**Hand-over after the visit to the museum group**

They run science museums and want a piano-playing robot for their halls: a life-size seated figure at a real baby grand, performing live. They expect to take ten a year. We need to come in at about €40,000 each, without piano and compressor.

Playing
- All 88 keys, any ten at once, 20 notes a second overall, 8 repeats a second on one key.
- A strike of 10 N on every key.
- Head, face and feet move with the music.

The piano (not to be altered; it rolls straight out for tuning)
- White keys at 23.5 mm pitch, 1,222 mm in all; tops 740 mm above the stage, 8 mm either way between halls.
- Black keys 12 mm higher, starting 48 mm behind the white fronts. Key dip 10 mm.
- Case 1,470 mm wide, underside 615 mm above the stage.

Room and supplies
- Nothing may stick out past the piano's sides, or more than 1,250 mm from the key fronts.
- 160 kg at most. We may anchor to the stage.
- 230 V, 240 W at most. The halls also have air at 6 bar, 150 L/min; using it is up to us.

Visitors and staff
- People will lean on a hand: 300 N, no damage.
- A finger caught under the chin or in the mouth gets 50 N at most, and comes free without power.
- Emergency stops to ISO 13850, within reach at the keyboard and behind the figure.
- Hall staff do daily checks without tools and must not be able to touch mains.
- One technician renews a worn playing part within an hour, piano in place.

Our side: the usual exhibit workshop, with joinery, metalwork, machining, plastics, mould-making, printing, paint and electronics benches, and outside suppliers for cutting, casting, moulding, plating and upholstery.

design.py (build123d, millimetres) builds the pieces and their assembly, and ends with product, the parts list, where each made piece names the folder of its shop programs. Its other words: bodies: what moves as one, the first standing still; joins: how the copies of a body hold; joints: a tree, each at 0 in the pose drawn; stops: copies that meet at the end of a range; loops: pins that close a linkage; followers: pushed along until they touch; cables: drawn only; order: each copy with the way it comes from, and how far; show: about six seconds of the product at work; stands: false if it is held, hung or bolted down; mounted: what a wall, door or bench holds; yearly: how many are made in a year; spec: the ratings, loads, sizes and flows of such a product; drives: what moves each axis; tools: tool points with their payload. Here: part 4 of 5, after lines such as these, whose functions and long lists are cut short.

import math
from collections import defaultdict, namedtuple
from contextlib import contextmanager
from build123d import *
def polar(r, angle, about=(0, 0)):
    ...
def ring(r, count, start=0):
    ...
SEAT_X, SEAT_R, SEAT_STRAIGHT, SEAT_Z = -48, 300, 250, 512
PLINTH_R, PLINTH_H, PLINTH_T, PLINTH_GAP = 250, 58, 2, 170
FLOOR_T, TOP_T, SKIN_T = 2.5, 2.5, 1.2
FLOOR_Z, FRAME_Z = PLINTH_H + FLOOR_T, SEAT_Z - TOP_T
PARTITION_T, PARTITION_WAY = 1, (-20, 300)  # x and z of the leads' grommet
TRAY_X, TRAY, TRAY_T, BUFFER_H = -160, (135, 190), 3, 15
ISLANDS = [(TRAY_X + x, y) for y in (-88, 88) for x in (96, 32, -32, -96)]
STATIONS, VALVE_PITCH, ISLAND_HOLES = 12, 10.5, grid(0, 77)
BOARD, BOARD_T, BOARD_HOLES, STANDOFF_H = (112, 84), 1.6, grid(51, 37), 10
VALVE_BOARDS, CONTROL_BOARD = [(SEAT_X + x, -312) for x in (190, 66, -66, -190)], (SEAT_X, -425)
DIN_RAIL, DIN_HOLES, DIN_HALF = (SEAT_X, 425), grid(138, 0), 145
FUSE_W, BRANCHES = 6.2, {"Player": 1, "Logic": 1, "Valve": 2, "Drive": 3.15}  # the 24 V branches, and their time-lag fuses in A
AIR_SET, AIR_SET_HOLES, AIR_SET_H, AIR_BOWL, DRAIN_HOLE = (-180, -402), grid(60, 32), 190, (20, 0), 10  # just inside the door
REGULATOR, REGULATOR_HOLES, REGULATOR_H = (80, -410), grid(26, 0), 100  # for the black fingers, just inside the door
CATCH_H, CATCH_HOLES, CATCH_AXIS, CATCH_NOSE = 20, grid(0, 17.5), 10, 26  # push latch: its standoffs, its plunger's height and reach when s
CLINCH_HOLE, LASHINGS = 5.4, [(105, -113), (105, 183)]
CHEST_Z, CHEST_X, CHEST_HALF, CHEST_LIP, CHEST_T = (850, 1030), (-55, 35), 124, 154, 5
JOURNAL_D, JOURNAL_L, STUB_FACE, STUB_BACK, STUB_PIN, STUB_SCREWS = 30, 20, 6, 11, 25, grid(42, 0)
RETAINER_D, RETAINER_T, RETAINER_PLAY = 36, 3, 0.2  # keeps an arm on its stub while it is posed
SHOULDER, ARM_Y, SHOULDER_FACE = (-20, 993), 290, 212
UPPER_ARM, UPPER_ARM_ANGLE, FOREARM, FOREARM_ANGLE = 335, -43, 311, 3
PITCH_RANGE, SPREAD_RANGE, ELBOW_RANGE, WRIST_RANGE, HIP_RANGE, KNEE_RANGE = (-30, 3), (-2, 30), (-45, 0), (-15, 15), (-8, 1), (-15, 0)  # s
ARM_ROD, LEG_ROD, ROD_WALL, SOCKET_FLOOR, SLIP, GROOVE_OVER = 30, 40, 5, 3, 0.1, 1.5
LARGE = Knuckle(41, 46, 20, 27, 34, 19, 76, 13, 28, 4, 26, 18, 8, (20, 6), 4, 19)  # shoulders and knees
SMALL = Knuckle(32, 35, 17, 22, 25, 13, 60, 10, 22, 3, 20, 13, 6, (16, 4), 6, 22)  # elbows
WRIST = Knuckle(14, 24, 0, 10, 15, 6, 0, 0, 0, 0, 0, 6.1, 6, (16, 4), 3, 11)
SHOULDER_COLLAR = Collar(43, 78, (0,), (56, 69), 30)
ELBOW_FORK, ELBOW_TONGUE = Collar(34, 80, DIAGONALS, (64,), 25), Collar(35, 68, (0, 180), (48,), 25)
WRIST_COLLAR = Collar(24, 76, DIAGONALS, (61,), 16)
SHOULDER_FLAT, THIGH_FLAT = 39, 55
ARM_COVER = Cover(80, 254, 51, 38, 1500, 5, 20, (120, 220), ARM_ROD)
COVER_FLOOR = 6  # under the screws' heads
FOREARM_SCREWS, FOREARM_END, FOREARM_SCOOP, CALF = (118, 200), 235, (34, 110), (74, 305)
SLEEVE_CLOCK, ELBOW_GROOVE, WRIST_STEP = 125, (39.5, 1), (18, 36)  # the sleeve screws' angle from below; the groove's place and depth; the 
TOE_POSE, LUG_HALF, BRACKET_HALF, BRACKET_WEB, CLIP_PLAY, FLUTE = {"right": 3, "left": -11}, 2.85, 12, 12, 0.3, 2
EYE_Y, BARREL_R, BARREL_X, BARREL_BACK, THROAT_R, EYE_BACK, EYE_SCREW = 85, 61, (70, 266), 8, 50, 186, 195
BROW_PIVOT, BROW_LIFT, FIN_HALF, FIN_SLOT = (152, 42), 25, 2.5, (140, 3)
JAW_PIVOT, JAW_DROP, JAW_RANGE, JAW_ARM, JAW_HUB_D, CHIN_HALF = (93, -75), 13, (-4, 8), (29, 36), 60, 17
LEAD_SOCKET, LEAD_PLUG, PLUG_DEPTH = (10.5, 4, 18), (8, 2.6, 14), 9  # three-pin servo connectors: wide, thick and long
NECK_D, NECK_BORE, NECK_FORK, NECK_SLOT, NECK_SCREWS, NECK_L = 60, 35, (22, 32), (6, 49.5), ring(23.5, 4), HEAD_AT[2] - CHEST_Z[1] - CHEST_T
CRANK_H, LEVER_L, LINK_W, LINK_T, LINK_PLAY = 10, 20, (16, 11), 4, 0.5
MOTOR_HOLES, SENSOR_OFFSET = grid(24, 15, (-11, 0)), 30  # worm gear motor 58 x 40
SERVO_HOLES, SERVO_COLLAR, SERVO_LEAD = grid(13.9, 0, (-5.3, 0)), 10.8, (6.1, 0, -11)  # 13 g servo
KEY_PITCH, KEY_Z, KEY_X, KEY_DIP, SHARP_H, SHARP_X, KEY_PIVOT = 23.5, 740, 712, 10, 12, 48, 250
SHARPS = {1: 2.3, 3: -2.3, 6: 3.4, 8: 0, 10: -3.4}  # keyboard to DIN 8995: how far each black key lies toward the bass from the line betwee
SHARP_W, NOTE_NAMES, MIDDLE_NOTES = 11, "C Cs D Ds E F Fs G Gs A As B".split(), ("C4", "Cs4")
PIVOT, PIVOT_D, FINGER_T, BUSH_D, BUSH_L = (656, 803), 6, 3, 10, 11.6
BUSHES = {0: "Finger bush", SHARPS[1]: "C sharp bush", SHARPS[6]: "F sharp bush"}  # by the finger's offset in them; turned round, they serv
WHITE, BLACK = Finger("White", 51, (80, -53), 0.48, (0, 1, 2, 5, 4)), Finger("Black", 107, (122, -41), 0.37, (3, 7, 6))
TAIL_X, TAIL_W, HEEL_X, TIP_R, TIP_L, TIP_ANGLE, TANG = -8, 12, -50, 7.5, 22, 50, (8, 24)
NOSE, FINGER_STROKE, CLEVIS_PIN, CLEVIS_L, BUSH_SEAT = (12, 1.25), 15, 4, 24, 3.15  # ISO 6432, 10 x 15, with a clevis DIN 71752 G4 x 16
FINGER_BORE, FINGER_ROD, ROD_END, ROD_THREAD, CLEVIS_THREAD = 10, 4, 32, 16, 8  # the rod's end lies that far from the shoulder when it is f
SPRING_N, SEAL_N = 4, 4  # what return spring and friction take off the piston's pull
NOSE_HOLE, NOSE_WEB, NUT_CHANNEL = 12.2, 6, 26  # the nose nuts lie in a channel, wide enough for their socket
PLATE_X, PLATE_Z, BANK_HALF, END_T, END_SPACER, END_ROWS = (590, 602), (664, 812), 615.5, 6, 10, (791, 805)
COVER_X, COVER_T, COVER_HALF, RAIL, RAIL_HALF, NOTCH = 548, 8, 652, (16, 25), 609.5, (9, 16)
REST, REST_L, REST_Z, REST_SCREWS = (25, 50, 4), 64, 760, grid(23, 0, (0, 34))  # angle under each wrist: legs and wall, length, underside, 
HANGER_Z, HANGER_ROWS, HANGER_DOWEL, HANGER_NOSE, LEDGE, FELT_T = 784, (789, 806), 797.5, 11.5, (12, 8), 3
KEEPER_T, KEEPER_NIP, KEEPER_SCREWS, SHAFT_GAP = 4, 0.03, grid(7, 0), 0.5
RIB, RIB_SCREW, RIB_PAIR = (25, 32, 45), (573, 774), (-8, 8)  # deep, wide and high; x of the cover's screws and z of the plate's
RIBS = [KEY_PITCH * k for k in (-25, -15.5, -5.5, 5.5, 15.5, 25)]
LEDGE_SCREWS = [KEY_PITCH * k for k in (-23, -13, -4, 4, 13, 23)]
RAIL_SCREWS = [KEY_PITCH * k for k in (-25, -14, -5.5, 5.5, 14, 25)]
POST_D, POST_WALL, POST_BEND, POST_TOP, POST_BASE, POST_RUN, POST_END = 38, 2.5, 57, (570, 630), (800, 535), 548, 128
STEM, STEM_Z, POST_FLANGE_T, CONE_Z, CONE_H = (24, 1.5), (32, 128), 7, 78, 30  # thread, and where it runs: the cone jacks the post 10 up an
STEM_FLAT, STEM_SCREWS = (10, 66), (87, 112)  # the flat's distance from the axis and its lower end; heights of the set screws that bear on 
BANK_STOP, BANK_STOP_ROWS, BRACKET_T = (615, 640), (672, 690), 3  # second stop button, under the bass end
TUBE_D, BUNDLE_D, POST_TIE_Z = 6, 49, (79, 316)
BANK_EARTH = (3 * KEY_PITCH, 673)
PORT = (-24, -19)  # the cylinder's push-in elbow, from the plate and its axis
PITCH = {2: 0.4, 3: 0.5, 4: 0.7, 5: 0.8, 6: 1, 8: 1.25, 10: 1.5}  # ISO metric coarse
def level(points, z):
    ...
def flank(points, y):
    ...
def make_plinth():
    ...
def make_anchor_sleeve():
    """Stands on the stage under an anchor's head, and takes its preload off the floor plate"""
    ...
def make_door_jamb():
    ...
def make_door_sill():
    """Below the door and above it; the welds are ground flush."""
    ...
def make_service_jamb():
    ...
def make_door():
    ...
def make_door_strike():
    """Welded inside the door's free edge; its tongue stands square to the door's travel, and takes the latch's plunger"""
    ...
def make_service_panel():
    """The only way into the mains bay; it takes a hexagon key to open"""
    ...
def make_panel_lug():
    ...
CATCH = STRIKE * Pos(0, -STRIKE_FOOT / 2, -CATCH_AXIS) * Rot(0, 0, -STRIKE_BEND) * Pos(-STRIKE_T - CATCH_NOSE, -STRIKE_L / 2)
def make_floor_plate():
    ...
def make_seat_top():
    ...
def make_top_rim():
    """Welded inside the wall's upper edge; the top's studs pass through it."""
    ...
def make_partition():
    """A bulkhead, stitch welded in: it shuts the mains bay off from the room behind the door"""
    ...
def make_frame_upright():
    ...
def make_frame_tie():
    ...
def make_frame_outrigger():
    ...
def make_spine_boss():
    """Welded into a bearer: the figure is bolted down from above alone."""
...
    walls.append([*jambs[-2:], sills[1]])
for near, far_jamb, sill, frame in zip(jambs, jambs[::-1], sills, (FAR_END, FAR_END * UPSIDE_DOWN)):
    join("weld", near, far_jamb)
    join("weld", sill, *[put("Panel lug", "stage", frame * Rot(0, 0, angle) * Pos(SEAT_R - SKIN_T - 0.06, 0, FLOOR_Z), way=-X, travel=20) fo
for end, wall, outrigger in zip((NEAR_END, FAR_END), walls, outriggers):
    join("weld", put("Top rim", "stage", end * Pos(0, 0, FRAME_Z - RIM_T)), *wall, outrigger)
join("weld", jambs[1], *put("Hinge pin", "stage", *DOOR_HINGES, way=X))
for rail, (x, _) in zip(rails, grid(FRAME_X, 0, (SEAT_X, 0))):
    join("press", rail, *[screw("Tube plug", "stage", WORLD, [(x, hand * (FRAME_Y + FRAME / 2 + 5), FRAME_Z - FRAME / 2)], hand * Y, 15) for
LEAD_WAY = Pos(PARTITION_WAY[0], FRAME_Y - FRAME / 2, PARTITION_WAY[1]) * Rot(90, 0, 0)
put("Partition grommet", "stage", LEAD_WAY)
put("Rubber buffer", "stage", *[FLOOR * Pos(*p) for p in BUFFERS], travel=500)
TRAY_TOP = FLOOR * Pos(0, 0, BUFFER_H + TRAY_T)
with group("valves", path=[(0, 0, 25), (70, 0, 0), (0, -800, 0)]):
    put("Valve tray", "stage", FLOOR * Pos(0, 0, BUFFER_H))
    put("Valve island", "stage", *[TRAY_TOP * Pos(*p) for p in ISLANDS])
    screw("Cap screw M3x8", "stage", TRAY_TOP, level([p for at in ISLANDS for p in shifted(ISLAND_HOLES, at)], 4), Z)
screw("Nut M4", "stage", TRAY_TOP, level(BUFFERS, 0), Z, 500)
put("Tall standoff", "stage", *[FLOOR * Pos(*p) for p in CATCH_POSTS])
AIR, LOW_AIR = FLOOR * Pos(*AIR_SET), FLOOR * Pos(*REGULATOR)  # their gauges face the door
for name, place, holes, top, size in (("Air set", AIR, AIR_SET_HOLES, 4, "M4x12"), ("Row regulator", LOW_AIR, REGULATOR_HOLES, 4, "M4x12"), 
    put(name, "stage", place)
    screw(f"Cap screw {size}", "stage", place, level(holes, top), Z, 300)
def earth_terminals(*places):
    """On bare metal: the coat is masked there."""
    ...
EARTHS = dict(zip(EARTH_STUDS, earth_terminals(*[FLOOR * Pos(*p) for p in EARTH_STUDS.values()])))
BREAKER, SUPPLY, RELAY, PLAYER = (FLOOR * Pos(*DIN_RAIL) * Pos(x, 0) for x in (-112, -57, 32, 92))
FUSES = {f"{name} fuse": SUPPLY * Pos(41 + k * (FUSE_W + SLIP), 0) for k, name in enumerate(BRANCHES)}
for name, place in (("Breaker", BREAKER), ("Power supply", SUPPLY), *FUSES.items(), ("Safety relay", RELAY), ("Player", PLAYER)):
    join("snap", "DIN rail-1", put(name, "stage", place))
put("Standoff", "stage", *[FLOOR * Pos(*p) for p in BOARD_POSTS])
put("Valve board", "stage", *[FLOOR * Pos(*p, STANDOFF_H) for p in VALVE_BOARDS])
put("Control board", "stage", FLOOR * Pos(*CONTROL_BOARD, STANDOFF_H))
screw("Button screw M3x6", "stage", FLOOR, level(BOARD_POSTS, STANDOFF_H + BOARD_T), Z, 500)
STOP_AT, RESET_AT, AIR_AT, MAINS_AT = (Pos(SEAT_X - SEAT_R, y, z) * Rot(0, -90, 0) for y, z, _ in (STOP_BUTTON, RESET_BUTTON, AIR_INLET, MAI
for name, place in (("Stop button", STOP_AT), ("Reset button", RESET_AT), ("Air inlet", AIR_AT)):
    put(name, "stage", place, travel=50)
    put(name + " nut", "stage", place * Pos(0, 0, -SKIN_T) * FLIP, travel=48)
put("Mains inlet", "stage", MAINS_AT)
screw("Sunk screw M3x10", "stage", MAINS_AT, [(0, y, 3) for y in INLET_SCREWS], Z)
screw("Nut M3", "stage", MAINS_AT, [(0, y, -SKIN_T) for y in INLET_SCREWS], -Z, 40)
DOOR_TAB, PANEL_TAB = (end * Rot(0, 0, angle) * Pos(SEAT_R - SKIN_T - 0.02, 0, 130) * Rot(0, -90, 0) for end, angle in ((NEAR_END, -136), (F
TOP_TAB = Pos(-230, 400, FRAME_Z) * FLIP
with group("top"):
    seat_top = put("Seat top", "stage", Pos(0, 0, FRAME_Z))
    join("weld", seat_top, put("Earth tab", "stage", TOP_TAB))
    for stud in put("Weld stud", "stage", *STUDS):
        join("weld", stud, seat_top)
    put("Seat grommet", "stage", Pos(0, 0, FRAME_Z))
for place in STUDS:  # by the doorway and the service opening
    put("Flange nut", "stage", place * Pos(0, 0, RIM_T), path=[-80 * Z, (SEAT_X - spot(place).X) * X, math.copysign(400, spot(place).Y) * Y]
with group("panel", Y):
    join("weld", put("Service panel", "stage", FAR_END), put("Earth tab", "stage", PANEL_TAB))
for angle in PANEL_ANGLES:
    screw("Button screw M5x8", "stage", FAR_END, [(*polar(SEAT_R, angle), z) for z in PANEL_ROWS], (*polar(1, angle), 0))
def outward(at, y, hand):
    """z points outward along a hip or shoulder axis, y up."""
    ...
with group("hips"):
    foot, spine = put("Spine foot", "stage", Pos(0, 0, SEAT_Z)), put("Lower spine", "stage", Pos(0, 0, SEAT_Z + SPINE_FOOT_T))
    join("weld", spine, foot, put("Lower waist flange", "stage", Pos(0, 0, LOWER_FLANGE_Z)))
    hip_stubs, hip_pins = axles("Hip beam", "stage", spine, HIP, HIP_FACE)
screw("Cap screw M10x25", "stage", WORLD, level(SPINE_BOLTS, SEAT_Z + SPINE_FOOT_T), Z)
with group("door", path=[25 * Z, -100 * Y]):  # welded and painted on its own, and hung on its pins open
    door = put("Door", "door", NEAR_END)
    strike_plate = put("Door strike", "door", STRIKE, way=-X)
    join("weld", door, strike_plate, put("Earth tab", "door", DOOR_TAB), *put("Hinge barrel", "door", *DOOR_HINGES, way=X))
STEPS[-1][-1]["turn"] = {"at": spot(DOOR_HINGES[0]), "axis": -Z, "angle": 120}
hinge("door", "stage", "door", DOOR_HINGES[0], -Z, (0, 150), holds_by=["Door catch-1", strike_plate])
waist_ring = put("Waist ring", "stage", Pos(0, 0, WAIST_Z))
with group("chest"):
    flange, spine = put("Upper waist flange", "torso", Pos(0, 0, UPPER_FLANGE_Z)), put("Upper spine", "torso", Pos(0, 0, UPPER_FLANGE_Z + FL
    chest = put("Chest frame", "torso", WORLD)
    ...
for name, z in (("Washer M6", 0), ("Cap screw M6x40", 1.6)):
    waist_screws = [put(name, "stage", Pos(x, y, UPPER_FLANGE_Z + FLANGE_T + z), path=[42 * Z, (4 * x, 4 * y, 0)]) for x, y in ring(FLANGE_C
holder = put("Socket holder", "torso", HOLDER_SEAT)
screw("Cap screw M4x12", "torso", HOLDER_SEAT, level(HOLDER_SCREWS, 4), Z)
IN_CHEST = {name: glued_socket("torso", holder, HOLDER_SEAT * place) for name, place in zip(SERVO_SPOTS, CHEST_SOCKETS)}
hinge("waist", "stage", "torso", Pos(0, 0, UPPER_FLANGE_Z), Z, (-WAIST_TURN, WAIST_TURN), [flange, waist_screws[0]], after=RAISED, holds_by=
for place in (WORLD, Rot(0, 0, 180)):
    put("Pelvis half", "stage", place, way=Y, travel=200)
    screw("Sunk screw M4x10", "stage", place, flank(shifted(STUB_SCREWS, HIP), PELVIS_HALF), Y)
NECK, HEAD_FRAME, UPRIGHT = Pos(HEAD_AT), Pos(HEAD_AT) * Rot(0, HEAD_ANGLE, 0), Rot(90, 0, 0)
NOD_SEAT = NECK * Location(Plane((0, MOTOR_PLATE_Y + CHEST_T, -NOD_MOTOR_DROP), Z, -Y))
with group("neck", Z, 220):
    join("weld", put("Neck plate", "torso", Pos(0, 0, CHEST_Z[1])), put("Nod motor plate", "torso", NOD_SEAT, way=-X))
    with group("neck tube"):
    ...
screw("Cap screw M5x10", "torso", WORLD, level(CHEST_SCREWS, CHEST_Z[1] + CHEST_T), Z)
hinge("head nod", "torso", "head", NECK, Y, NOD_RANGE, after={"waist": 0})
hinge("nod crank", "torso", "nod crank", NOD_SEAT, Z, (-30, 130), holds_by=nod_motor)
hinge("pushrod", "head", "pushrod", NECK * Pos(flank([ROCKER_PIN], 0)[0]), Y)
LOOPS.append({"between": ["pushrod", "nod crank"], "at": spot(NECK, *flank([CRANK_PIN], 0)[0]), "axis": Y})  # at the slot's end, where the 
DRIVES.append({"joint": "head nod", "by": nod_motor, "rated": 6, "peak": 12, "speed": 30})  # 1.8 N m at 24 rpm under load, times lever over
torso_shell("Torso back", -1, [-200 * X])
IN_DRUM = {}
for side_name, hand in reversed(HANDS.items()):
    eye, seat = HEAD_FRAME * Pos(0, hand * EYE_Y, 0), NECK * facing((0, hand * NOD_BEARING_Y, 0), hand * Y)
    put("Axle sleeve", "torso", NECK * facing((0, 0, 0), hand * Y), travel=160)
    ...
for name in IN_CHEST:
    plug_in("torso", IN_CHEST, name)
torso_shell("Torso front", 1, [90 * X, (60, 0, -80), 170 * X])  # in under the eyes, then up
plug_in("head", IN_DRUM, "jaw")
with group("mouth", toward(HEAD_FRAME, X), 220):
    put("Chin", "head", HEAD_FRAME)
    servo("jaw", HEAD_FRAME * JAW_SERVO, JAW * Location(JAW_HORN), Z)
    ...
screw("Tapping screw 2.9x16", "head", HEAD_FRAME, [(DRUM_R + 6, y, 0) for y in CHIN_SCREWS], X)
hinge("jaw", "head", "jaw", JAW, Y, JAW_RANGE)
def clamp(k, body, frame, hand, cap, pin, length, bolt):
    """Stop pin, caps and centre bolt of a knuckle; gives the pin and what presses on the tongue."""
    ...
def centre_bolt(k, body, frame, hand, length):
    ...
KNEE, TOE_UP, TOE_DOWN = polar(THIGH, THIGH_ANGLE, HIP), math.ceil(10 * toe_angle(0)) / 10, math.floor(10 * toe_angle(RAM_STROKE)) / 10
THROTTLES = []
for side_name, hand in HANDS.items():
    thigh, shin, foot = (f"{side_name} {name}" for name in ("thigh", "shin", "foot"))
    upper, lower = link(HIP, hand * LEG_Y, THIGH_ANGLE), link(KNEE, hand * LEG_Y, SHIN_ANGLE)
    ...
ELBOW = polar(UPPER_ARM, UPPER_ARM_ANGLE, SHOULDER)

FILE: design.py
for side_name, hand in HANDS.items():
    shoulder, arm, forearm, palm = (f"{side_name} {name}" for name in ("shoulder", "upper arm", "forearm", "wrist block"))
    upper, lower = link(SHOULDER, hand * ARM_Y, UPPER_ARM_ANGLE), link(ELBOW, hand * ARM_Y, FOREARM_ANGLE)
    across, elbow, wrist = upper * Rot(0, 0, 90 * hand), upper * Pos(0, 0, UPPER_ARM), lower * Pos(0, 0, FOREARM)
    yoke = across * Rot(0, 90, 0)
    shoulder_fork = put("Shoulder fork", shoulder, yoke)
    stub_end = outward(SHOULDER, SHOULDER_FACE + JOURNAL_L, hand)
    put("Arm retainer", "torso", stub_end, travel=110)
    screw("Cap screw M8x16", "torso", stub_end, [(0, 0, RETAINER_T)], Z, 120)
    grubs = [screw("Set screw M8x20", shoulder, yoke, [(0, way * (JOURNAL_D / 2 - 0.04 + 20), SET_SCREW_Z)], way * Y, 35) for way in (-1, 1)]
    with group(arm, hand * Y):
        put("Upper arm rod", arm, upper)
        shoulder_tongue = put("Shoulder tongue", arm, across * FLIP)
        collar_screws(SHOULDER_COLLAR, arm, across * FLIP, SHOULDER_FLAT)
        elbow_fork = put("Elbow fork", arm, elbow, travel=50)
        collar_screws(ELBOW_FORK, arm, elbow)
        for place in (upper, upper * Rot(0, 0, 180)):
            put("Upper arm cover", arm, place, way=-X)
            screw("Cap screw M4x12", arm, place, [(-ARM_ROD / 2 - COVER_FLOOR, 0, z) for z in ARM_COVER.screws], -X, 50)
    shoulder_pin, shoulder_cap = clamp(LARGE, shoulder, yoke, hand, "Large cap", 20, 12, 90)
    join("press", shoulder_fork, shoulder_pin)
    with group(forearm, toward(upper, Z), 80):
        put("Forearm rod", forearm, lower)
        elbow_tongue = put("Elbow tongue", forearm, lower * FLIP)
        collar_screws(ELBOW_TONGUE, forearm, lower * FLIP)
        put(f"{side_name.title()} forearm sleeve", forearm, lower, travel=240)
        screw("Cap screw M4x12", forearm, lower, [(*polar(ARM_ROD / 2 + COVER_FLOOR, -hand * SLEEVE_CLOCK), z) for z in FOREARM_SCREWS], (*polar(1, -hand * SLEEVE_CLOCK), 0), 40)
        wrist_tongue = put("Wrist tongue", forearm, wrist)
        collar_screws(WRIST_COLLAR, forearm, wrist)
        wrist_block = put("Wrist block", palm, wrist)
        wrist_pin = put("Dowel 3x12", palm, wrist * facing(flank([polar(WRIST.stop, 135)], WRIST.half - 12)[0], Y))
        join("press", wrist_block, wrist_pin)
        centre_bolt(WRIST, palm, wrist, hand, 30)
    elbow_pin, elbow_cap = clamp(SMALL, arm, elbow, hand, "Elbow cap", 18, 8, 70)
    join("press", elbow_fork, elbow_pin)
    raised = {f"{side_name} elbow": ELBOW_RANGE[0]}
    hinge(f"{side_name} shoulder pitch", "torso", shoulder, Pos(spot(yoke, 0, 0, SET_SCREW_Z)), Y, PITCH_RANGE, [shoulder_fork, shoulder_pins[hand]], after=raised, holds_by=[grubs[0], shoulder_stubs[hand]])
    hinge(f"{side_name} shoulder spread", shoulder, arm, across, Y, SPREAD_RANGE, [shoulder_tongue, shoulder_pin], after=raised, holds_by=[shoulder_cap, shoulder_tongue])
    hinge(f"{side_name} elbow", arm, forearm, elbow, Y, ELBOW_RANGE, [elbow_tongue, elbow_pin], holds_by=[elbow_cap, elbow_tongue])
    hinge(f"{side_name} wrist", forearm, palm, wrist, Y, WRIST_RANGE, [wrist_tongue, wrist_pin], after=raised, holds_by=[wrist_block, wrist_tongue])

# Finger bank on its posts
BANK, BANK_TOP = Pos(PIVOT[0], 0, PIVOT[1]), Pos(0, 0, PLATE_Z[1])
for hand in HANDS.values():
    base, top = Pos(POST_BASE[0], hand * POST_BASE[1]), Pos(POST_TOP[0], hand * POST_TOP[1])
    join("rests", put("Post foot", "stage", base), put("Flange cap", "stage", base, travel=130))
    put("Lock cone", "stage", base * Pos(0, 0, CONE_Z), travel=90)
    with group(f"post {hand}", Z, 60):
        post = put("Post", "stage", Location(Plane(spot(top), spot(base) - spot(top), Z)))
        join("weld", post, put("Post plug", "stage", top * Pos(0, 0, POST_HEIGHT)), put("Post ferrule", "stage", base * Pos(0, 0, POST_END), way=-Z))  # TIG, then polished
    screw("Set screw M8x8", "stage", base, [(STEM_FLAT[0] + 8, 0, z) for z in STEM_SCREWS], X)
ties = put("Post tie", "stage", *[Pos(POST_BASE[0], -POST_BASE[1], z) for z in POST_TIE_Z])
join("tie", "Post ferrule-1", ties[0])
join("tie", "Post-1", ties[1])
STEPS[-1][-1] = {"put": ties, "in_place": "tied"}


def strike(f):
    """The angle at which a finger has its key at the bottom."""
    top = KEY_Z + SHARP_H * (f is BLACK)
    return round(math.degrees(math.asin((PIVOT[1] - top + KEY_DIP - TIP_R) / math.hypot(*f.tip)) + math.atan2(f.tip[1], f.tip[0])), 1)


def piston_travel(f):
    """From the felt to the end buffer; the rest of the cylinder's stroke is never used."""
    angle = math.radians(strike(f))
    return f.tail * math.tan(angle) + TAIL_X * (1 - 1 / math.cos(angle))


def finger_torque(f, less):
    """In N m at the row's pressure, with so many N taken off the piston's pull."""
    return round((f.pressure * math.pi / 4 * (FINGER_BORE**2 - FINGER_ROD**2) - less) * f.tail / 1000, 2)


def finger_on_shaft(n):
    """Pressed together, and slid over the shaft's chamfered end."""
    offset, body, place = SHARPS.get(n.step, 0), f"finger {n.name}", BANK * Pos(0, n.y, 0) * UPRIGHT
    with group(body, -Y, 7 * KEY_PITCH):
        blade = put(f"{n.finger.name} finger", body, place * Pos(0, 0, -FINGER_T / 2))
        TIPS[n.name] = put("Finger tip", body, place * Location(Plane((*n.finger.tip, 0), (*polar(1, 90 - TIP_ANGLE), 0), (*polar(1, -TIP_ANGLE), 0))), travel=20)
        join("press", blade, TIPS[n.name], put(BUSHES[abs(offset)], body, place * Pos(0, 0, offset) * (FLIP if offset < 0 else WORLD), way=-Z, travel=14))
    hinge(n.name, "stage", body, Pos(spot(place)), Y, (0, strike(n.finger)))


TIPS, SEATS = {}, [Pos(PLATE_X[0], n.y, PIVOT[1] - n.finger.tail) for n in NOTES]
BANK_STOP_AT = facing((BANK_STOP[0], BANK_HALF + BRACKET_T, BANK_STOP[1]), Y)
with group("bank", X, 150):
    plate = put("Cylinder plate", "stage", WORLD)
    earth_terminals(facing((PLATE_X[0], *BANK_EARTH), -X))
    join("press", plate, *screw("Dowel 4x16", "stage", WORLD, [(PLATE_X[0] + 1, y, HANGER_DOWEL) for y in HANGERS], X))
    for n, seat in zip(NOTES, SEATS):
        cylinder = [put("Finger cylinder", "stage", seat, way=-X, travel=60), put("Finger piston", f"piston {n.name}", seat * Pos(piston_travel(n.finger), 0), along_with=True)]
        JOINTS.append({"name": f"piston {n.name}", "type": "slide", "on": "stage", "moves": f"piston {n.name}", "at": spot(seat), "axis": -X, "range": (0, piston_travel(n.finger))})
        if n.name in MIDDLE_NOTES:  # every finger of its row has this down stop
            STOPS.append({"joint": n.name, "at": strike(n.finger), "between": cylinder})
        LOOPS.append({"between": [f"finger {n.name}", f"piston {n.name}"], "type": "slot", "at": spot(seat, CLEVIS_X, 0, 0), "axis": Y, "along": Z})
        DRIVES.append({"joint": n.name, "by": cylinder, "rated": finger_torque(n.finger, SPRING_N + SEAL_N), "peak": finger_torque(n.finger, SPRING_N), "speed": 20 * strike(n.finger)})
    screw("Nose nut", "stage", WORLD, [spot(seat, NOSE_WEB, 0, 0) for seat in SEATS], X, 45)
    for k, (n, seat) in enumerate(zip(NOTES, SEATS)):
        put("Finger clevis", f"piston {n.name}", seat, way=X, along_with=k > 0)
    put("Shaft hanger", "stage", *[BANK * Pos(0, y, 0) * UPRIGHT for y in HANGERS], way=X)
    screw("Sunk screw M4x20", "stage", WORLD, [(PLATE_X[0], y, z) for y in HANGERS for z in HANGER_ROWS], -X)
    put("Bank rib", "stage", *[BANK_TOP * Pos(PLATE_X[0], y) for y in RIBS], way=-X)
    screw("Sunk screw M6x25", "stage", WORLD, [(PLATE_X[1], y + v, RIB_SCREW[1]) for y in RIBS for v in RIB_PAIR], X, 70)
    with group("ledge", X, 80):
        join("glue", put("Stop ledge", "stage", Pos(PLATE_X[1], 0, LEDGE_Z)), put("Stop felt", "stage", Pos(PLATE_X[1], 0, HANGER_Z - FELT_T)))
    screw("Cap screw M4x20", "stage", WORLD, [(PLATE_X[0], y, LEDGE_Z) for y in LEDGE_SCREWS], -X)
    for k, (bass, treble) in enumerate(zip(SHAFT_ENDS, SHAFT_ENDS[1:])):  # each octave is threaded on the bench, and lifts out alone
        with group(f"octave {k}", Z, 130):
            if 0 < k < len(SHAFT_ENDS) - 2:
                put("Pivot shaft", "stage", BANK * facing((0, treble + SHAFT_GAP / 2, 0), Y))
            else:
                put("End shaft", "stage", BANK * (facing((0, treble, 0), Y) if k else facing((0, bass, 0), -Y)))
            for n in NOTES:
                if treble < n.y < bass:
                    finger_on_shaft(n)
    put("Shaft keeper", "stage", *[BANK * Pos(0, y, KEEPER_Z) for y in HANGERS])
    screw("Sunk screw M3x10", "stage", BANK, [(x, y, KEEPER_Z + KEEPER_T) for y in HANGERS for x, _ in KEEPER_SCREWS], Z, 25)
    for hand in HANDS.values():
        end = hand * (BANK_HALF + END_T)
        put("End spacer", "stage", BANK * facing((0, hand * BANK_HALF, 0), -hand * Y), way=-Z)
        put("End plate", "stage", BANK * Pos(0, end - hand * END_T / 2, 0) * UPRIGHT * Pos(0, 0, -END_T / 2), way=-hand * Z)
        screw("Button screw M4x12", "stage", WORLD, [(PLATE_MID, end, z) for z in END_ROWS], hand * Y)
        put("Large washer M3", "stage", BANK * facing((0, end, 0), hand * Y))
        screw("Cap screw M3x8", "stage", BANK, [(0, end + hand * 0.8, 0)], hand * Y)
    put("Stop bracket", "stage", Pos(0, BANK_HALF + BRACKET_T, 0) * UPRIGHT, way=-Z)
    screw("Button screw M4x12", "stage", WORLD, [(PLATE_MID, BANK_HALF + BRACKET_T, z) for z in BANK_STOP_ROWS], Y)
    put("Stop button", "stage", BANK_STOP_AT, travel=50)
    put("Stop button nut", "stage", BANK_STOP_AT * Pos(0, 0, -BRACKET_T) * FLIP, travel=48)
    put("Bank cover", "stage", BANK_TOP)
    screw("Sunk screw M6x20", "stage", BANK_TOP, [(RIB_SCREW[0], y + v, COVER_T) for y in RIBS for v in RIB_PAIR], Z)
    with group("wrist rail", -X, 60):
        put("Wrist rail", "stage", BANK_TOP)
        for hand in HANDS.values():
            rest = Location(Plane((COVER_X + RAIL[0] + REST[2], hand * ARM_Y, REST_Z), -X, Y))
            put("Wrist rest", "stage", rest, way=-X)
            screw("Button screw M5x12", "stage", rest, [(0, z, v) for v, z in REST_SCREWS], -X)
    screw("Sunk screw M4x16", "stage", BANK_TOP, [(RAIL_MID, y, COVER_T) for y in RAIL_SCREWS], Z)
screw("Button screw M5x20", "stage", BANK_TOP, level(POST_SCREWS, COVER_T), Z)

# The piano is rolled under the fingers
with group("piano", X, 400):
    put("Piano case", "stage", WORLD)
    put("Piano castor", "stage", *[Pos(*p) for p in PIANO_LEGS], along_with=True)
    put("Piano pedal", "stage", *[Pos(975, y, 50) for y in PEDALS], along_with=True)
    for n in NOTES:
        name = "Black key" if n.finger is BLACK else {"A0": "Bottom key", "C8": "Top key"}.get(n.name, f"{n.name[0]} key")
        key = put(name, f"key {n.name}", Pos(KEY_X, n.y, KEY_Z), along_with=True)
        dip = math.degrees(math.asin((KEY_DIP + 0.3) / (KEY_PIVOT - SHARP_X * (n.finger is BLACK))))
        hinge(f"key {n.name}", "stage", f"key {n.name}", Pos(KEY_X + KEY_PIVOT, n.y, KEY_Z - KEY_H / 2), -Y, (0, dip))
        FOLLOWERS.append({"joint": f"key {n.name}", "between": [key, TIPS[n.name]], "toward": -1})

# ---------------------------------------------------------------- tubes and wiring

CABLES = []
CLEAR_TUBE, AIR_HOSE, LEAD, MAINS, EARTH, DC = "#cfcdbf plastic", "blue plastic", "black rubber", "brown plastic", "green plastic", "red plastic"


def cable(d, finish, *points):
    """Through points (body, place, direction); where the direction is left out, it follows the neighbours."""
    through = []
    for k, (body, at, *way) in enumerate(points):
        way = Vector(way[0]) if way else (Vector(at) - Vector(points[k - 1][1])).normalized() + (Vector(points[k + 1][1]) - Vector(at)).normalized()
        through.append([body, Vector(at), way.normalized()])
    CABLES.append({"d": d, "finish": finish, "through": through})


def fixed(at, *way):
    return "stage", at, *way


def arch(d, finish, start, end, rise=70, leaves=Z):
    """A lead that rises from one unit and comes down on another."""
    middle = (start + end) / 2
    cable(d, finish, fixed(start, leaves), fixed((middle.X, middle.Y, max(start.Z, end.Z) + rise), ((end - start).X, (end - start).Y, 0)), fixed(end, -Z))


FREE_PORTS = {f: [spot(TRAY_TOP * Pos(*ISLANDS[i]), 14, station_y(k), 32) for i in f.islands for k in range(STATIONS)] for f in (WHITE, BLACK)}


def valve_port(f, hand):
    """The next free valve at that row's pressure, counted from the treble (-1) or the bass side."""
    return FREE_PORTS[f].pop(0 if hand < 0 else -1)


# Each bundle's centre line: x, y, z and its heading in side view; 44 tubes lie in it, close packed
BUNDLES = {
    -1: [(480, -62, 520, -96), (472, -60, 340, -97), (420, -58, 180, -120), (340, -56, 72, -138), (200, -55, 27, -180), (105, -55, 62, -222), (72, -55, 150, -270)],
    1: [(445, 62, 530, -100), (405, 75, 360, -103), (368, 105, 190, -108), (315, 125, 72, -132), (220, 125, 27, -180), (105, 125, 62, -222), (72, 125, 150, -270)],
}
LATTICE = sorted(((TUBE_D * (i + j / 2 + 0.25), TUBE_D * j * math.sqrt(3) / 2) for i in range(-6, 7) for j in range(-6, 7)), key=lambda p: math.hypot(*p))[: len(NOTES) // 2]

for hand, line in BUNDLES.items():
    cable(BUNDLE_D, CLEAR_TUBE, *[fixed((x, y, z), flank([polar(1, heading)], 0)[0]) for x, y, z, heading in line[:5]])  # its sleeve
    for x, y, z, heading in line[1:4]:  # its lacing
        loop = facing((x, y, z), flank([polar(1, heading)], 0)[0])
        cable(3, "white plastic", *[fixed(spot(loop, *polar(BUNDLE_D / 2, angle)), toward(loop, polar(1, angle + 90))) for angle in range(0, 361, 90)])
    (x, y, z, _), hole = line[5], fixed((*LASHINGS[hand > 0], FLOOR_Z - FLOOR_T / 2), Z)
    cable(3, "white plastic", hole, fixed((x, y, z + 35), -hand * Y), fixed((x, y - 26 * hand, z), -Z), fixed((x, y, z - 35), hand * Y), hole)  # lashed to the floor plate
    notes = sorted(NOTES[len(LATTICE) :] if hand < 0 else NOTES[: len(LATTICE)], key=lambda n: n.y)
    for n, (across, out) in zip(notes, sorted(LATTICE)):
        start = Vector(PLATE_X[0] + PORT[0], n.y, PIVOT[1] - n.finger.tail + PORT[1])
        run = [fixed((polar(out, heading + 90, (x, z))[0], y + across, polar(out, heading + 90, (x, z))[1]), flank([polar(1, heading)], 0)[0]) for x, y, z, heading in line]
        if abs(n.y) > 195:
            fan = [fixed((524 + out / 3, n.y - hand * 32, start.Z - 14), (-0.15, -hand, -0.3)), fixed((512 + out / 2, hand * 128 + across / 2, start.Z - 55 + hand * across), (-0.2, -hand, -0.8))]
        else:
            fan = [fixed((500 + out / 2, 0.7 * n.y + 0.3 * (line[0][1] + across), start.Z - 40), (-0.6, (line[0][1] + across - n.y) / 150, -1))]
        port = valve_port(n.finger, hand)
        over = (port + Vector(run[-1][1])) / 2
        cable(TUBE_D, CLEAR_TUBE, fixed(start, -X), *fan, *run, fixed((over.X, over.Y, 225 - 0.3 * port.X), (port.X - over.X, port.Y - over.Y, 0)), fixed(port, -Z))

# Ankle cylinders: a valve for each port; the tubes drop between the feet and follow the stage
for k, (body, place) in enumerate(THROTTLES):
    hand, y = (-1, 1)[k > 1], 14 + 6 * k
    port, start = valve_port(WHITE, -1), spot(place, 19, 0, 9)
    drop = [fixed(start - Vector(6, hand * 45, 25), (-0.2, -hand, -1.2)), fixed((start.X - 70, y + hand * 100, 45), (-0.9, -0.1 * hand, -1))]
    cable(4, CLEAR_TUBE, (body, start, -hand * Y), *drop, fixed((470, y + hand * 100, 3), -X), fixed((170, y, 3), -X), fixed((90, y, 110), Z), fixed(((90 + port.X) / 2, (y + port.Y) / 2, 320), -X), fixed(port, -Z))

# The tail of the post's upper tie hangs down to the lower one
cable(2.5, "white plastic", *[fixed((*polar(POST_D / 2 + 1.3, 190, (POST_BASE[0], -POST_BASE[1])), z), -Z) for z in (POST_TIE_Z[1], POST_TIE_Z[0] + 4)])

# Air: inlet, service unit, row regulator, manifolds; the filter drains under the floor plate to the rear, beside the supply hose
cable(10, AIR_HOSE, fixed(spot(AIR_AT, 0, 0, -24), X), fixed((-285, 10, 260), (0, -1, 0.6)), fixed((-318, -220, 270), -Y), fixed((-295, -355, 240), (0.2, -1, 0)), fixed(spot(AIR, -68, 0, AIR_SET_H - 20), X))
OUTLETS = {WHITE: [spot(AIR, -18 - 14 * (k % 3), 9 - 18 * (k // 3), AIR_SET_H) for k in range(6)], BLACK: [spot(LOW_AIR, x, 9, REGULATOR_H) for x in (-13, 0, 13)]}
arch(10, AIR_HOSE, OUTLETS[WHITE].pop(3), spot(LOW_AIR, 0, -9, REGULATOR_H), 110)
for f, outlets in OUTLETS.items():
    for outlet, island in zip(outlets, f.islands):
        inlet = spot(TRAY_TOP * Pos(*ISLANDS[island]), 4, 67.5, 22)
        over = (outlet + inlet) / 2
        cable(8, AIR_HOSE, fixed(outlet, Z), fixed((over.X, over.Y, 380)), fixed(inlet + 50 * Z, -Z), fixed(inlet, -Z))
drain = spot(AIR, *AIR_BOWL, AIR_SET_H - 130)
cable(6, AIR_HOSE, fixed(drain, -Z), fixed((drain.X, drain.Y, PLINTH_H - 10), -Z), fixed((drain.X, drain.Y + 60, 3), Y), fixed((SEAT_X - PLINTH_R, -100, 3), -X))


# Supply and stop circuit
def earth(name):
    return fixed(spot(EARTHS[name], 0, -5.2, 1), Z)


def from_the_bay(d, finish, start, *onward):
    """A 24 V lead that leaves the mains bay by the partition's grommet."""
    u, v = LEAD_PLACES.pop()
    cable(d, finish, fixed(start, Z), fixed(start + 70 * Z, Z), fixed(spot(LEAD_WAY, u, v, -20), -Y), fixed(spot(LEAD_WAY, u, v, 20), -Y), *onward)


LEAD_PLACES = ring(8.5, 8) + ring(3, 3)
SUPPLY_PINS = [spot(SUPPLY, x, y, 100) for x, y in ((-18, 52), (0, 52), (-18, -52), (-6, -52), (6, -52), (18, -52))]
cable(7, MAINS, fixed(spot(MAINS_AT, 10, 0, -30), X), fixed(spot(MAINS_AT, 14, 24, -53), Y), fixed((-220, 340, 220), (1, 1, 0)), fixed(spot(BREAKER, 0, -33, 50), -Z))
cable(3, EARTH, earth("inlet"), fixed(spot(MAINS_AT, -30, 4, -44), Z), fixed(spot(MAINS_AT, -12, 0, -30), -X))
arch(7, MAINS, spot(BREAKER, 0, 33, 50), SUPPLY_PINS[0], 110)
arch(3, EARTH, earth("supply")[1], SUPPLY_PINS[1], 130)
cable(3, EARTH, earth("panel"), fixed((-200, 380, 300), Y), fixed(spot(PANEL_TAB, 0, 0, 10), toward(PANEL_TAB, -Z)))
cable(3, EARTH, earth("top"), fixed(spot(TOP_TAB, 0, 0, 10), Z))
cable(3, EARTH, earth("door"), fixed((-280, -375, 180), (0.6, -1, 0)), ("door", spot(DOOR_TAB, 0, 0, 10), toward(DOOR_TAB, -Z)))
FUSED = {name: spot(place, 0, 36, 60) for name, place in zip(BRANCHES, FUSES.values())}
for k, (pin, place) in enumerate(zip(SUPPLY_PINS[:1:-1], FUSES.values())):
    arch(5, DC, pin, spot(place, 0, -36, 60), 30 + 12 * k)
for name, x, rise in (("Logic", 4, 70), ("Valve", 11, 60), ("Drive", 18, 50)):
    arch(4, DC, FUSED[name], spot(RELAY, x, 33, 50), rise)
arch(4, DC, FUSED["Player"], spot(PLAYER, -20, 33, 50), 90)
from_the_bay(5, LEAD, spot(RELAY, -4, 33, 50), fixed(spot(STOP_AT, 0, 0, -45), -X))
from_the_bay(4, LEAD, spot(RELAY, -18, 33, 50), fixed(spot(RESET_AT, 0, 0, -33), -X))


def beside_bundle(off):
    return [fixed((x, y + off, z), flank([polar(-1, heading)], 0)[0]) for x, y, z, heading in BUNDLES[1][::-1]]


cable(3, EARTH, earth("bank"), fixed((35, 154, 190), X), *beside_bundle(27), fixed((520, 80, 640)), fixed((PLATE_X[0] - 1, BANK_EARTH[0], BANK_EARTH[1] - 5.2), X))
from_the_bay(4, LEAD, spot(RELAY, -11, 33, 50), *beside_bundle(31), fixed((520, 110, 610)), fixed((PLATE_MID, 220, PLATE_Z[0] - 4), Y), fixed((PLATE_MID, 480, PLATE_Z[0] - 4), Y), fixed(spot(BANK_STOP_AT, 0, 0, -45), Y))

# Plugs on the boards: x, y
CONTROL_PLUGS = {"logic": (-44, -20), "power": (-44, 14), "bus": (0, 35), "nod": (24, 35), "home": (48, 18.5), "right brow": (49, 2), "left brow": (49, -11), "jaw": (49, -24), "switches": (26, -35), "player": (-22, -35)}
PLUG_H = 7
VALVE_PLUGS = {"power": (0, -33), "in": (-50, -12), "out": (50, -12), "a": (-24, 35), "b": (24, 35)}


def plug(name, board=None):
    at, plugs = (CONTROL_BOARD, CONTROL_PLUGS) if board is None else (VALVE_BOARDS[board], VALVE_PLUGS)
    return spot(FLOOR * Pos(*at), *plugs[name], STANDOFF_H + BOARD_T + PLUG_H)


def to_plug(d, finish, start, end):
    from_the_bay(d, finish, start, fixed((0.7 * end.X, end.Y + 170, 350), -Y), fixed(end, -Z))


to_plug(4, DC, FUSED["Logic"], plug("logic"))
to_plug(5, DC, spot(RELAY, -14, -33, 50), plug("power"))
to_plug(4, DC, spot(RELAY, 4, -33, 50), spot(AIR, 55, 9, AIR_SET_H))
to_plug(4, LEAD, spot(PLAYER, 10, -33, 50), plug("player"))
arch(3, LEAD, spot(AIR, 55, -9, AIR_SET_H), plug("switches"), 50)
arch(3, LEAD, spot(CATCH, -15, 0, CATCH_AXIS + 7), plug("switches") + 4 * X)
arch(4, LEAD, plug("bus"), plug("in", 3))
for board in range(len(VALVE_BOARDS)):
    to_plug(4, DC, spot(RELAY, 8 + 4 * board, -33, 50), plug("power", board))
    for k, name in enumerate("ba"):
        at = ISLANDS[(2 * board + 2 + k) % len(ISLANDS)]
        arch(6, "grey plastic", plug(name, board), spot(TRAY_TOP * Pos(*at), 4, -67.5, 22), 90 + 40 * k)
    if board:
        arch(3, LEAD, plug("out", board), plug("in", board - 1), 14)


def up_the_spine(name, x, y):
    """From the control board through the seat and the spine into the chest."""
    return fixed(plug(name), Z), fixed((x, y - 190, 330), (0, 1, 0.4)), fixed((x, y, 480), Z), fixed((x, y, 640), Z), ("torso", (x, y, 720), Z), ("torso", (x, y, CHEST_Z[0] + 10), Z)


cable(5, LEAD, *up_the_spine("nod", 3, 7), ("torso", (-14, 0, 886), (-1, 0, 0)), ("torso", spot(NOD_SEAT, -90, 0, -0.7), Y))
cable(3, LEAD, *up_the_spine("home", 9, 1), ("torso", (12, 50, 935), (0, 1, 1)), ("torso", (-30, 76, 965), -X), ("torso", spot(NOD_SEAT, 0, SENSOR_OFFSET, CHEST_T - 30), -Y))


def lead_ends(body, place):
    """Where one lead goes into a socket's back, and the next leaves its plug."""
    return [(body, spot(place, 0, 0, z), toward(place, Z)) for z in (-LEAD_SOCKET[2], LEAD_PLUG[2] - PLUG_DEPTH)]


# To each servo three leads: board to chest, chest to drum, and its own flat three-core one, 300 long
for x, hand, lane, name in ((-2, -1, -8, "right brow"), (-2, 1, -5, "left brow"), (2, -1, -11, "jaw")):
    chest_ends, drum_ends = lead_ends("torso", IN_CHEST[name][0]), lead_ends("head", IN_DRUM[name][0])
    at = chest_ends[1][1]
    cable(2.5, LEAD, *up_the_spine(name, 2 * x - 2, 3 * hand - 4), ("torso", (0.6 * at.X, -25, at.Z + 14), (at.X / 50, -1, 0)), chest_ends[0])
    neck_way = [("torso", at + (0, -18, 22), Z), ("torso", (at.X / 2 - 10, -45, 975)), *[("torso", spot(NECK, 10, lane, z), Z) for z in (-NECK_L - 8, -45)]]  # all three climb on the pushrod's right; the left one crosses in the drum, above its bend
    if name != "jaw":
        eye = HEAD_FRAME * Pos(0, hand * EYE_Y, 0)
        head_way = [("torso", spot(NECK, 20, hand * 12, -20)), ("head", spot(HEAD_FRAME, 33, hand * 42, 0), hand * Y), ("head", spot(eye, 28, -hand * 14, 0), hand * Y)]
        own_way = [("head", spot(eye, 88 + 10 * k, *polar(40, 190 + 85 * k))) for k in range(4)] + [("head", spot(eye * BROW_SERVO, *SERVO_LEAD), toward(eye, X))]  # a loop that lets the eye come out
    else:
        case = HEAD_FRAME * JAW_SERVO
        head_way = [("torso", spot(NECK, 18, -13, -18))]
        own_way = [("head", spot(case, 66, -17, 3), toward(case, -X)), ("head", spot(case, 38, -2, 4), toward(case, -X)), ("head", spot(case, 20, 0, -3), toward(case, (-1, 0, -1))), ("head", spot(case, *SERVO_LEAD), toward(case, -X))]  # the rest of it lies folded in the chin
    cable(2.5, LEAD, chest_ends[1], *neck_way, *head_way, drum_ends[0])
    cable(1.2, LEAD, drum_ends[1], *own_way)

# ---------------------------------------------------------------- pieces

ALU, STEEL, STAINLESS, WHITE_PAINT = "aluminium 6061-T6", "mild steel S235", "stainless steel 304", "#f1ede0 paint"
MADE = {
    ("steel DC01", WHITE_PAINT): "Door jamb, Door sill, Service jamb, Door, Door strike, Service panel, Partition",
    (STEEL, WHITE_PAINT): "Plinth, Anchor sleeve, Floor plate, Seat top, Frame upright, Frame rail, Frame bearer, Frame tie, Frame outrigger, Top rim, Spine boss, Panel lug, Ankle prop",
    (STEEL, "zinc steel"): "Spine foot, Lower spine, Upper spine, Hip beam, Shoulder beam, Stub axle, Lower waist flange, Upper waist flange, Lower stay, Upper stay, Chest frame, Chest gusset, Neck plate, Nod motor plate, Arm retainer",
    ("steel C45", "blackened steel"): "Ear hub",
    (STAINLESS, "chrome"): "Post, Post plug, Post ferrule, Lock cone, Ankle pin",
    ("stainless steel 420", "chrome"): "Post foot",
    ("stainless steel 303", "stainless steel"): "Pivot shaft, End shaft",
    ("alloy steel 42CrMo4", "blackened steel"): "Head axle",
    (ALU, "aluminium"): "Valve tray, Large cap, Elbow cap, Ankle cap, Shoulder fork, Shoulder tongue, Elbow fork, Elbow tongue, Knee fork, Knee tongue, Wrist tongue, Wrist block, Upper arm rod, Forearm rod, Thigh rod, Shin rod, Calf collar, Thigh collar, Hip drum, Hip cap, Shin block, Ankle fork, Foot, Instep, Crank, Ear dome, Jaw hub, Jaw pivot, White finger, Black finger, Cylinder plate, Bank cover, Wrist rail, Wrist rest, Stop ledge, Shaft hanger, End plate, Flange cap, Bank rib, Shaft keeper, Stop bracket, Axle sleeve, Fork sleeve",
    (ALU, "black paint"): "Neck",
    (ALU, WHITE_PAINT): "Ear blade",
    ("brass C260", "brass"): "Pushrod",
    ("PETG", WHITE_PAINT): "Pelvis half",
    ("ABS", WHITE_PAINT): "Torso front, Torso back, Upper arm cover, Thigh cover, Right forearm sleeve, Left forearm sleeve, Calf sleeve, Left head drum, Right head drum, Eye collar, Eye barrel, Eye cup, Brow, Chin, Jaw",
    ("acetal (POM)", "black plastic"): "Waist ring",
    ("acetal (POM)", "white plastic"): "Finger bush, C sharp bush, F sharp bush",
    ("ABS", "black plastic"): "Neck guard, Socket holder",
    ("acrylic", "#1c2f52 plastic"): "Eye lens",
    ("TPU", "#f6f3e6 plastic"): "Finger tip",  # 90 Shore A: it slides on the key at every note
    ("felt", "red felt"): "Stop felt",
    ("FR4", "green plastic"): "Valve board, Control board",
}
PIECES = {name: {"folder": name.lower().replace(" ", "_"), "material": material, "finish": finish} for (material, finish), names in MADE.items() for name in names.split(", ")}


def thread(male, d, pitch, start, end):
    return {"male": male, "d": d, "pitch": pitch, "from": start, "to": end}


def bought(name, what, material, finish, grams, *threads, **more):
    PIECES[name] = {"bought": what, "material": material, "finish": finish, "grams": grams, **({"threads": threads} if threads else {}), **more}


PIECES["Head axle"]["threads"] = [thread(True, 8, PITCH[8], (0, 0, way * (AXLE_END + 2)), (0, 0, way * (AXLE_END + AXLE_STUD))) for way in (-1, 1)]
PIECES["Ear dome"]["threads"] = [thread(False, 8, PITCH[8], (0, 0, DOME_THREAD[0]), (0, 0, DOME_THREAD[1]))]
PIECES["Post foot"]["threads"] = [thread(True, *STEM, (0, 0, STEM_Z[0]), (0, 0, STEM_Z[1]))]
PIECES["Lock cone"]["threads"] = [thread(False, *STEM, (0, 0, -CONE_H), (0, 0, 0))]
STANDARDS = {"Cap screw": ("ISO4762", "blackened steel"), "Centre bolt": ("ISO4762", "stainless steel"), "Sunk screw": ("ISO10642", "blackened steel"), "Button screw": ("ISO7380", "stainless steel"), "Set screw": ("ISO4026", "blackened steel"), "Tapping screw": ("TAPPING", "zinc steel"), "Nut": ("ISO4032", "stainless steel"), "Dowel": ("ISO2338", "steel"), "Washer": ("ISO7089", "zinc steel")}
for name in PLACES:
    kind, _, size = name.rpartition(" ")
    if kind in STANDARDS:
        PIECES[name] = {"bought": f"{STANDARDS[kind][0]} {size}", "finish": STANDARDS[kind][1]}
PIECES["Centre bolt M8x90"]["bought"] += " A4-80"  # tightened to 24 N m at the hips
PIN_CYLINDER = "single-acting pull air cylinder 10 x 15, ISO 6432 nose, plain rear cap, spring extend, elastic end buffers, rod thread 16 long, with 6 mm push-in elbow, 30 N at 4.5 bar"
ROUND_CYLINDER = "round air cylinder 16 x 25 with rod clevis, 121 N at 6 bar"
GEAR_MOTOR = "worm gear motor 24 V 30 rpm, 1.8 N m, 58 x 40, shaft 8 mm, with Hall encoder"
SERVO = "hobby servo micro 13 g, 5 V, metal gears, 0.18 N m"
WELD_HINGE, STOP, BULKHEAD = "weld-on barrel hinge 10 x 50", "emergency stop button 22 mm, 40 mm head, twist release, 2 NC", "bulkhead air coupling G1/4 to 10 mm tube"
bought("Finger cylinder", PIN_CYLINDER, "stainless steel 304 and aluminium", "nickel", 32, thread(True, *NOSE, (0, 0, 0), (12, 0, 0)))
bought("Finger piston", PIN_CYLINDER, "stainless steel", "chrome", 10, thread(True, 4, PITCH[4], (ROD_END - ROD_THREAD, 0, 0), (ROD_END, 0, 0)))
bought("Finger clevis", "clevis DIN 71752 G4 x 16, M4, aluminium, with clip pin and lock nut", "aluminium", "aluminium", 4, thread(False, 4, PITCH[4], (CLEVIS_X - CLEVIS_L - LOCK_NUT_H, 0, 0), (CLEVIS_X - CLEVIS_L + CLEVIS_THREAD, 0, 0)))
PIECES["Nose nut"] = {"bought": "ISO4035 M12x1.25"}
bought("Weld stud", "weld stud M4 x 10, ISO 13918 PT, steel 4.8, copper plated", STEEL, "copper", 0.88, thread(True, 4, PITCH[4], (0, 0, 2), (0, 0, WELD_STUD_L)))
bought("Flange nut", "serrated flange nut DIN 6923 M4", "steel", "zinc steel", 1.3, thread(False, 4, PITCH[4], (0, 0, 0), (0, 0, 4.6)))
bought("Ankle cylinder", ROUND_CYLINDER, "stainless steel 304 and aluminium", "aluminium", 74, *[thread(False, 5, PITCH[5], (-10, 0, z), (-5, 0, z)) for z in RAM_PORTS])
bought("Ankle piston", ROUND_CYLINDER, "stainless steel", "chrome", 48)
bought("Throttle", "one-way throttle elbow M5, 4 mm tube", "brass", "nickel", 9, thread(True, 5, PITCH[5], (0, 0, 0), (0, 0, -4)))
bought("Gear motor", GEAR_MOTOR, "zinc alloy", "zinc alloy", 395, *[thread(False, 4, PITCH[4], (*p, 0), (*p, -6)) for p in MOTOR_HOLES])
bought("Gear motor shaft", GEAR_MOTOR, "steel", "steel", 18)
bought("Home sensor", "inductive proximity sensor M8 x 1, 24 V, NPN, 2 mm on all metals (factor 1)", "brass", "nickel", 10, thread(True, 8, 1, (0, 0, CHEST_T), (0, 0, CHEST_T - 30)))
bought("Lever nut", "hexagon standoff M5 x 20, tapped through", "brass", "brass", 6.8, thread(False, 5, PITCH[5], (0, 0, 0), (0, 0, LEVER_L)))
PIECES["Sensor nut"], PIECES["Clinch nut"] = {"bought": "ISO4035 M8x1"}, {"bought": "CLINCH M4"}
bought("Servo", SERVO, "ABS", "black plastic", 12)
bought("Servo output", SERVO, "brass", "brass", 1.5, thread(False, 2, PITCH[2], (0, 0, -1), (0, 0, -8)))
bought("Lead plug", "crimp connector JR, plug, 3 pins at 2.54, keyed, 3 A", "PA6", "black plastic", 0.5)
bought("Lead socket", "crimp connector JR, shrouded socket, 3 pins at 2.54, keyed, 3 A", "ABS", "black plastic", 0.8)
bought("Ear key", "parallel key DIN6885 A 4 x 4 x 14, steel C45", "steel C45", "bright steel", 1.6)
bought("Shim ring", "support washer DIN 988 12 x 17 x 2", "steel", "steel", 1.8)
PIECES["Nod bearing outer"] = PIECES["Nod bearing inner"] = {"bought": "BEARING 6001"}
bought("Link screw", "precision shoulder screw 6 x 5, M5", "stainless steel", "stainless steel", 4.5, thread(True, 5, PITCH[5], (0, 0, -5), (0, 0, -12)))
bought("Ankle bush", "flanged sintered bush 10 x 16 x 16, flange 22 x 3", "sintered bronze", "bronze", 17)
for grip, grams in ((12, 3.9), (24, 6.5)):
    bought(f"Clevis pin 6x{grip}", f"headed hinge pin 6 mm, grooved for an E-clip, grip {grip}", "free-cutting steel", "zinc steel", grams)
PIECES["E clip"] = {"bought": "DIN6799 4", "flexible": True}
for name, panel in (("Seat grommet", TOP_T), ("Chest grommet", CHEST_T), ("Partition grommet", PARTITION_T)):
    bought(name, f"rubber grommet for a 30 mm hole, 30 x 24, {panel} mm panel", "rubber", "black rubber", 5, flexible=True)
bought("Tube plug", "ribbed tube end plug for tube 40 x 40 x 1-2.5", "polyethylene", "black plastic", 9)
bought("Earth tab", "weld-on earth tab 6.3 x 0.8", STEEL, "steel", 0.8)
bought("Large washer M5", "large washer ISO 7093 M5", "stainless steel", "stainless steel", 1.5)
bought("Large washer M3", "large washer ISO 7093 M3", "stainless steel", "stainless steel", 0.4)
bought("End spacer", "round spacer 6.2 x 12 x 10", "PA6", "white plastic", 1)
bought("Post tie", "cable tie 3.6 x 150", "PA6", "white plastic", 0.8)
bought("Toothed washer", "toothed lock washer DIN 6797 M4", "spring steel", "zinc steel", 0.15)
bought("Earth tag", "ring terminal M4, 1.5 mm2", "copper", "tin", 0.6)
for name, height, grams in (("Standoff", STANDOFF_H, 2.2), ("Tall standoff", CATCH_H, 4.4)):
    bought(name, f"hexagon standoff M3 x {height}, male-female", "brass", "brass", grams, thread(True, 3, PITCH[3], (0, 0, 0), (0, 0, -6)), thread(False, 3, PITCH[3], (0, 0, height), (0, 0, height - 7)))
bought("Rubber buffer", "rubber buffer mount 15 x 15 M4, two studs 10 mm", "steel and rubber", "black rubber", 8, thread(True, 4, PITCH[4], (0, 0, 0), (0, 0, -10)), thread(True, 4, PITCH[4], (0, 0, BUFFER_H), (0, 0, BUFFER_H + 10)))
bought("Hinge pin", WELD_HINGE, STEEL, WHITE_PAINT, 19)
bought("Hinge barrel", WELD_HINGE, STEEL, WHITE_PAINT, 11)
bought("Valve island", "valve manifold with twelve 3/2 solenoid valves 24 V 0.35 W, 150 L/min, silencers and a 14-pin plug", "aluminium", "aluminium", 720)
bought("Air set", "air service unit G1/4: lockable shut-off, filter-regulator, gauge, pressure switch, dump valve 24 V 2 W, six outlets", "aluminium", "grey paint", 950)
bought("Row regulator", "air pressure regulator G1/4, 0.5 to 7 bar, relieving, with back-flow check, gauge, bracket and three outlets", "aluminium", "grey paint", 240)
bought("Power supply", "power supply NDR-240-24, 24 V 240 W, 10 A, finger-safe terminals, 63 x 125 x 113", "aluminium", "aluminium", 1000)
bought("DIN rail", f"DIN rail 35 x 7.5 x {2 * DIN_HALF}", "steel", "zinc steel", 106)
for name, amps in BRANCHES.items():
    bought(f"{name} fuse", f"DIN rail fuse terminal 24 V with a through level for 0 V, fuse 5 x 20, T {amps} A", "PA6 V0", "black plastic", 30)
bought("Breaker", "residual-current circuit breaker 230 V 6 A 30 mA", "PC V0", "light grey plastic", 190)
bought("Safety relay", "safety relay 24 V, two safety contacts 8 A, manual reset", "PC V0", "yellow plastic", 220)
bought("Player", "DIN rail computer 24 V 8 W with MIDI player", "PC V0", "dark grey plastic", 280)
bought("Door catch", "magnetic push-to-open catch 46 x 40, 4 kg, push 1.5, throw 20, with reed switch", "ABS", "white plastic", 22)
bought("Stop button", STOP, "PA6", "red plastic", 55, thread(True, 22, 1.5, (0, 0, 0), (0, 0, -47)))
bought("Reset button", "push button 16 mm, momentary, 1 NO, 24 V 3 A", "stainless steel", "stainless steel", 16, thread(True, 16, 1, (0, 0, 0), (0, 0, -33)))
bought("Reset button nut", "panel nut M16 x 1", "brass", "nickel", 2, thread(False, 16, 1, (0, 0, 0), (0, 0, 3)))
bought("Stop button nut", "panel nut M22 x 1.5", "brass", "nickel", 10, thread(False, 22, 1.5, (0, 0, 0), (0, 0, 5)))
bought("Air inlet", BULKHEAD, "brass", "nickel", 70, thread(False, *G_QUARTER, (0, 0, 15), (0, 0, 3)), thread(True, 20, 1.5, (0, 0, 0), (0, 0, -24)))
bought("Air inlet nut", "panel nut M20 x 1.5", "brass", "nickel", 9, thread(False, 20, 1.5, (0, 0, 0), (0, 0, 5)))
bought("Mains inlet", "IEC appliance inlet with switch and fuse, C14, 10 A, screwed, fuse T 4 A", "PA6 V0", "black plastic", 35)
for name, grams, finish in (("Piano case", 285000, "black paint"), ("Piano castor", 1200, "brass"), ("Piano pedal", 500, "brass"), ("Black key", 30, "black plastic"), *[(f"{key} key", 40, "white plastic") for key in ("Bottom", *"CDEFGAB", "Top")]):
    bought(name, "baby grand piano, 88 keys", "brass" if finish == "brass" else "spruce", finish, grams, **({"prop": True} if name.startswith("Piano") else {}))


CHORDS = [(11, 3, 6, 9), (4, 8, 11)]  # B seventh and E major, in semitones from C
CLAMPED, MIMICS = ["waist", "right hip", "left hip", "right knee", "left knee"], ["head nod", "jaw", "right brow", "left brow", "right ankle", "left ankle"]
SHOW, down = [], {}

for beat, chord in enumerate(CHORDS):
    pulse = 1 - beat % 2
    toes = (TOE_DOWN, TOE_UP)[pulse] - TOE_POSE["right"], (TOE_UP, TOE_DOWN)[pulse] - TOE_POSE["left"]
    released, down = dict.fromkeys([*CLAMPED, *down], 0), {n.name: strike(n.finger) for n in NOTES if n.step in chord}
    mimics = zip(MIMICS, ((2, -14)[pulse], JAW_RANGE[pulse], BROW_LIFT * pulse, BROW_LIFT * pulse, *toes))
    SHOW.append({"move": released | down | dict(mimics), "seconds": 1.8})
SHOW.append({"move": dict.fromkeys([*CLAMPED, *MIMICS, *down], 0), "seconds": 1.8})


def copies(name, piece):
    return [place * piece for place in PLACES[name]]


if __name__ == "__main__":
    assembly = Compound(children=[
        *copies("Floor plate", make_floor_plate()),  # Floor plate
        *copies("Clinch nut", make_clinch_nut()),  # Clinch nut
        *copies("Plinth", make_plinth()),  # Plinth
        *copies("Anchor sleeve", make_anchor_sleeve()),  # Anchor sleeve
        *copies("Frame upright", make_frame_upright()),  # Frame upright
        *copies("Frame rail", make_frame_rail()),  # Frame rail
        *copies("Frame bearer", make_frame_bearer()),  # Frame bearer
        *copies("Spine boss", make_spine_boss()),  # Spine boss
        *copies("Frame tie", make_frame_tie()),  # Frame tie
        *copies("Frame outrigger", make_frame_outrigger()),  # Frame outrigger
        *copies("Top rim", make_top_rim()),  # Top rim
        *copies("Door jamb", make_door_jamb()),  # Door jamb
        *copies("Door sill", make_door_sill()),  # Door sill
        *copies("Service jamb", make_service_jamb()),  # Service jamb
        *copies("Panel lug", make_panel_lug()),  # Panel lug
        *copies("Tube plug", make_tube_plug()),  # Tube plug
        *copies("Partition", make_partition()),  # Partition
        *copies("Partition grommet", make_grommet(PARTITION_T)),  # Partition grommet
        *copies("Rubber buffer", make_rubber_buffer()),  # Rubber buffer
        *copies("Valve tray", make_valve_tray()),  # Valve tray
        *copies("Valve island", make_valve_island()),  # Valve island
        *copies("Cap screw M3x8", make_cap_screw(3, 8)),  # Cap screw M3x8
        *copies("Nut M4", make_nut(4)),  # Nut M4
        *copies("Tall standoff", make_standoff(CATCH_H)),  # Tall standoff
        *copies("Air set", make_air_set()),  # Air set
        *copies("Row regulator", make_row_regulator()),  # Row regulator
        *copies("DIN rail", make_din_rail()),  # DIN rail
        *copies("Cap screw M4x8", make_cap_screw(4, 8)),  # Cap screw M4x8
        *copies("Door catch", make_door_catch()),  # Door catch
        *copies("Earth tag", make_ring(4.3, 10, 1)),  # Earth tag
        *copies("Toothed washer", make_ring(4.3, 8, 0.5)),  # Toothed washer
        *copies("Breaker", din_module(36, 72)),  # Breaker
        *copies("Power supply", din_module(63, 116, 125, 100)),  # Power supply
        *copies("Player fuse", make_fuse_terminal()),  # Player fuse
        *copies("Logic fuse", make_fuse_terminal()),  # Logic fuse
        *copies("Valve fuse", make_fuse_terminal()),  # Valve fuse
        *copies("Drive fuse", make_fuse_terminal()),  # Drive fuse
        *copies("Safety relay", din_module(45, 95)),  # Safety relay
        *copies("Player", din_module(72, 62)),  # Player
        *copies("Standoff", make_standoff()),  # Standoff
        *copies("Valve board", make_valve_board()),  # Valve board
        *copies("Control board", make_control_board()),  # Control board
        *copies("Button screw M3x6", make_button_screw(3, 6)),  # Button screw M3x6
        *copies("Stop button", make_stop_button()),  # Stop button
        *copies("Stop button nut", make_hexagon_nut(27, 22, 5)),  # Stop button nut
        *copies("Reset button", make_reset_button()),  # Reset button
        *copies("Reset button nut", make_hexagon_nut(18, 16, 3)),  # Reset button nut
        *copies("Air inlet", make_air_inlet()),  # Air inlet
        *copies("Air inlet nut", make_hexagon_nut(24, 20, 5)),  # Air inlet nut
        *copies("Mains inlet", make_mains_inlet()),  # Mains inlet
        *copies("Nut M3", make_nut(3)),  # Nut M3
        *copies("Seat top", make_seat_top()),  # Seat top
        *copies("Earth tab", make_earth_tab()),  # Earth tab
        *copies("Weld stud", make_weld_stud_stud()),  # Weld stud
        *copies("Flange nut", make_flange_nut()),  # Flange nut
        *copies("Seat grommet", make_grommet(TOP_T)),  # Seat grommet
        *copies("Service panel", make_service_panel()),  # Service panel
        *copies("Button screw M5x8", make_button_screw(5, 8)),  # Button screw M5x8
        *copies("Spine foot", make_spine_foot()),  # Spine foot
        *copies("Lower spine", make_lower_spine()),  # Lower spine
        *copies("Lower waist flange", make_lower_waist_flange()),  # Lower waist flange
        *copies("Hip beam", make_hip_beam()),  # Hip beam
        *copies("Stub axle", make_stub_axle()),  # Stub axle
        *copies("Dowel 6x16", make_dowel(6, 16)),  # Dowel 6x16
        *copies("Cap screw M10x25", make_cap_screw(10, 25)),  # Cap screw M10x25
        *copies("Door", make_door()),  # Door
        *copies("Door strike", make_door_strike()),  # Door strike
        *copies("Hinge pin", hinge_half(-1)),  # Hinge pin
        *copies("Hinge barrel", hinge_half(1)),  # Hinge barrel
        *copies("Waist ring", make_waist_ring()),  # Waist ring
        *copies("Upper waist flange", make_upper_waist_flange()),  # Upper waist flange
        *copies("Upper spine", make_upper_spine()),  # Upper spine
        *copies("Chest frame", make_chest_frame()),  # Chest frame
        *copies("Chest gusset", make_chest_gusset()),  # Chest gusset
        *copies("Socket holder", make_socket_holder()),  # Socket holder
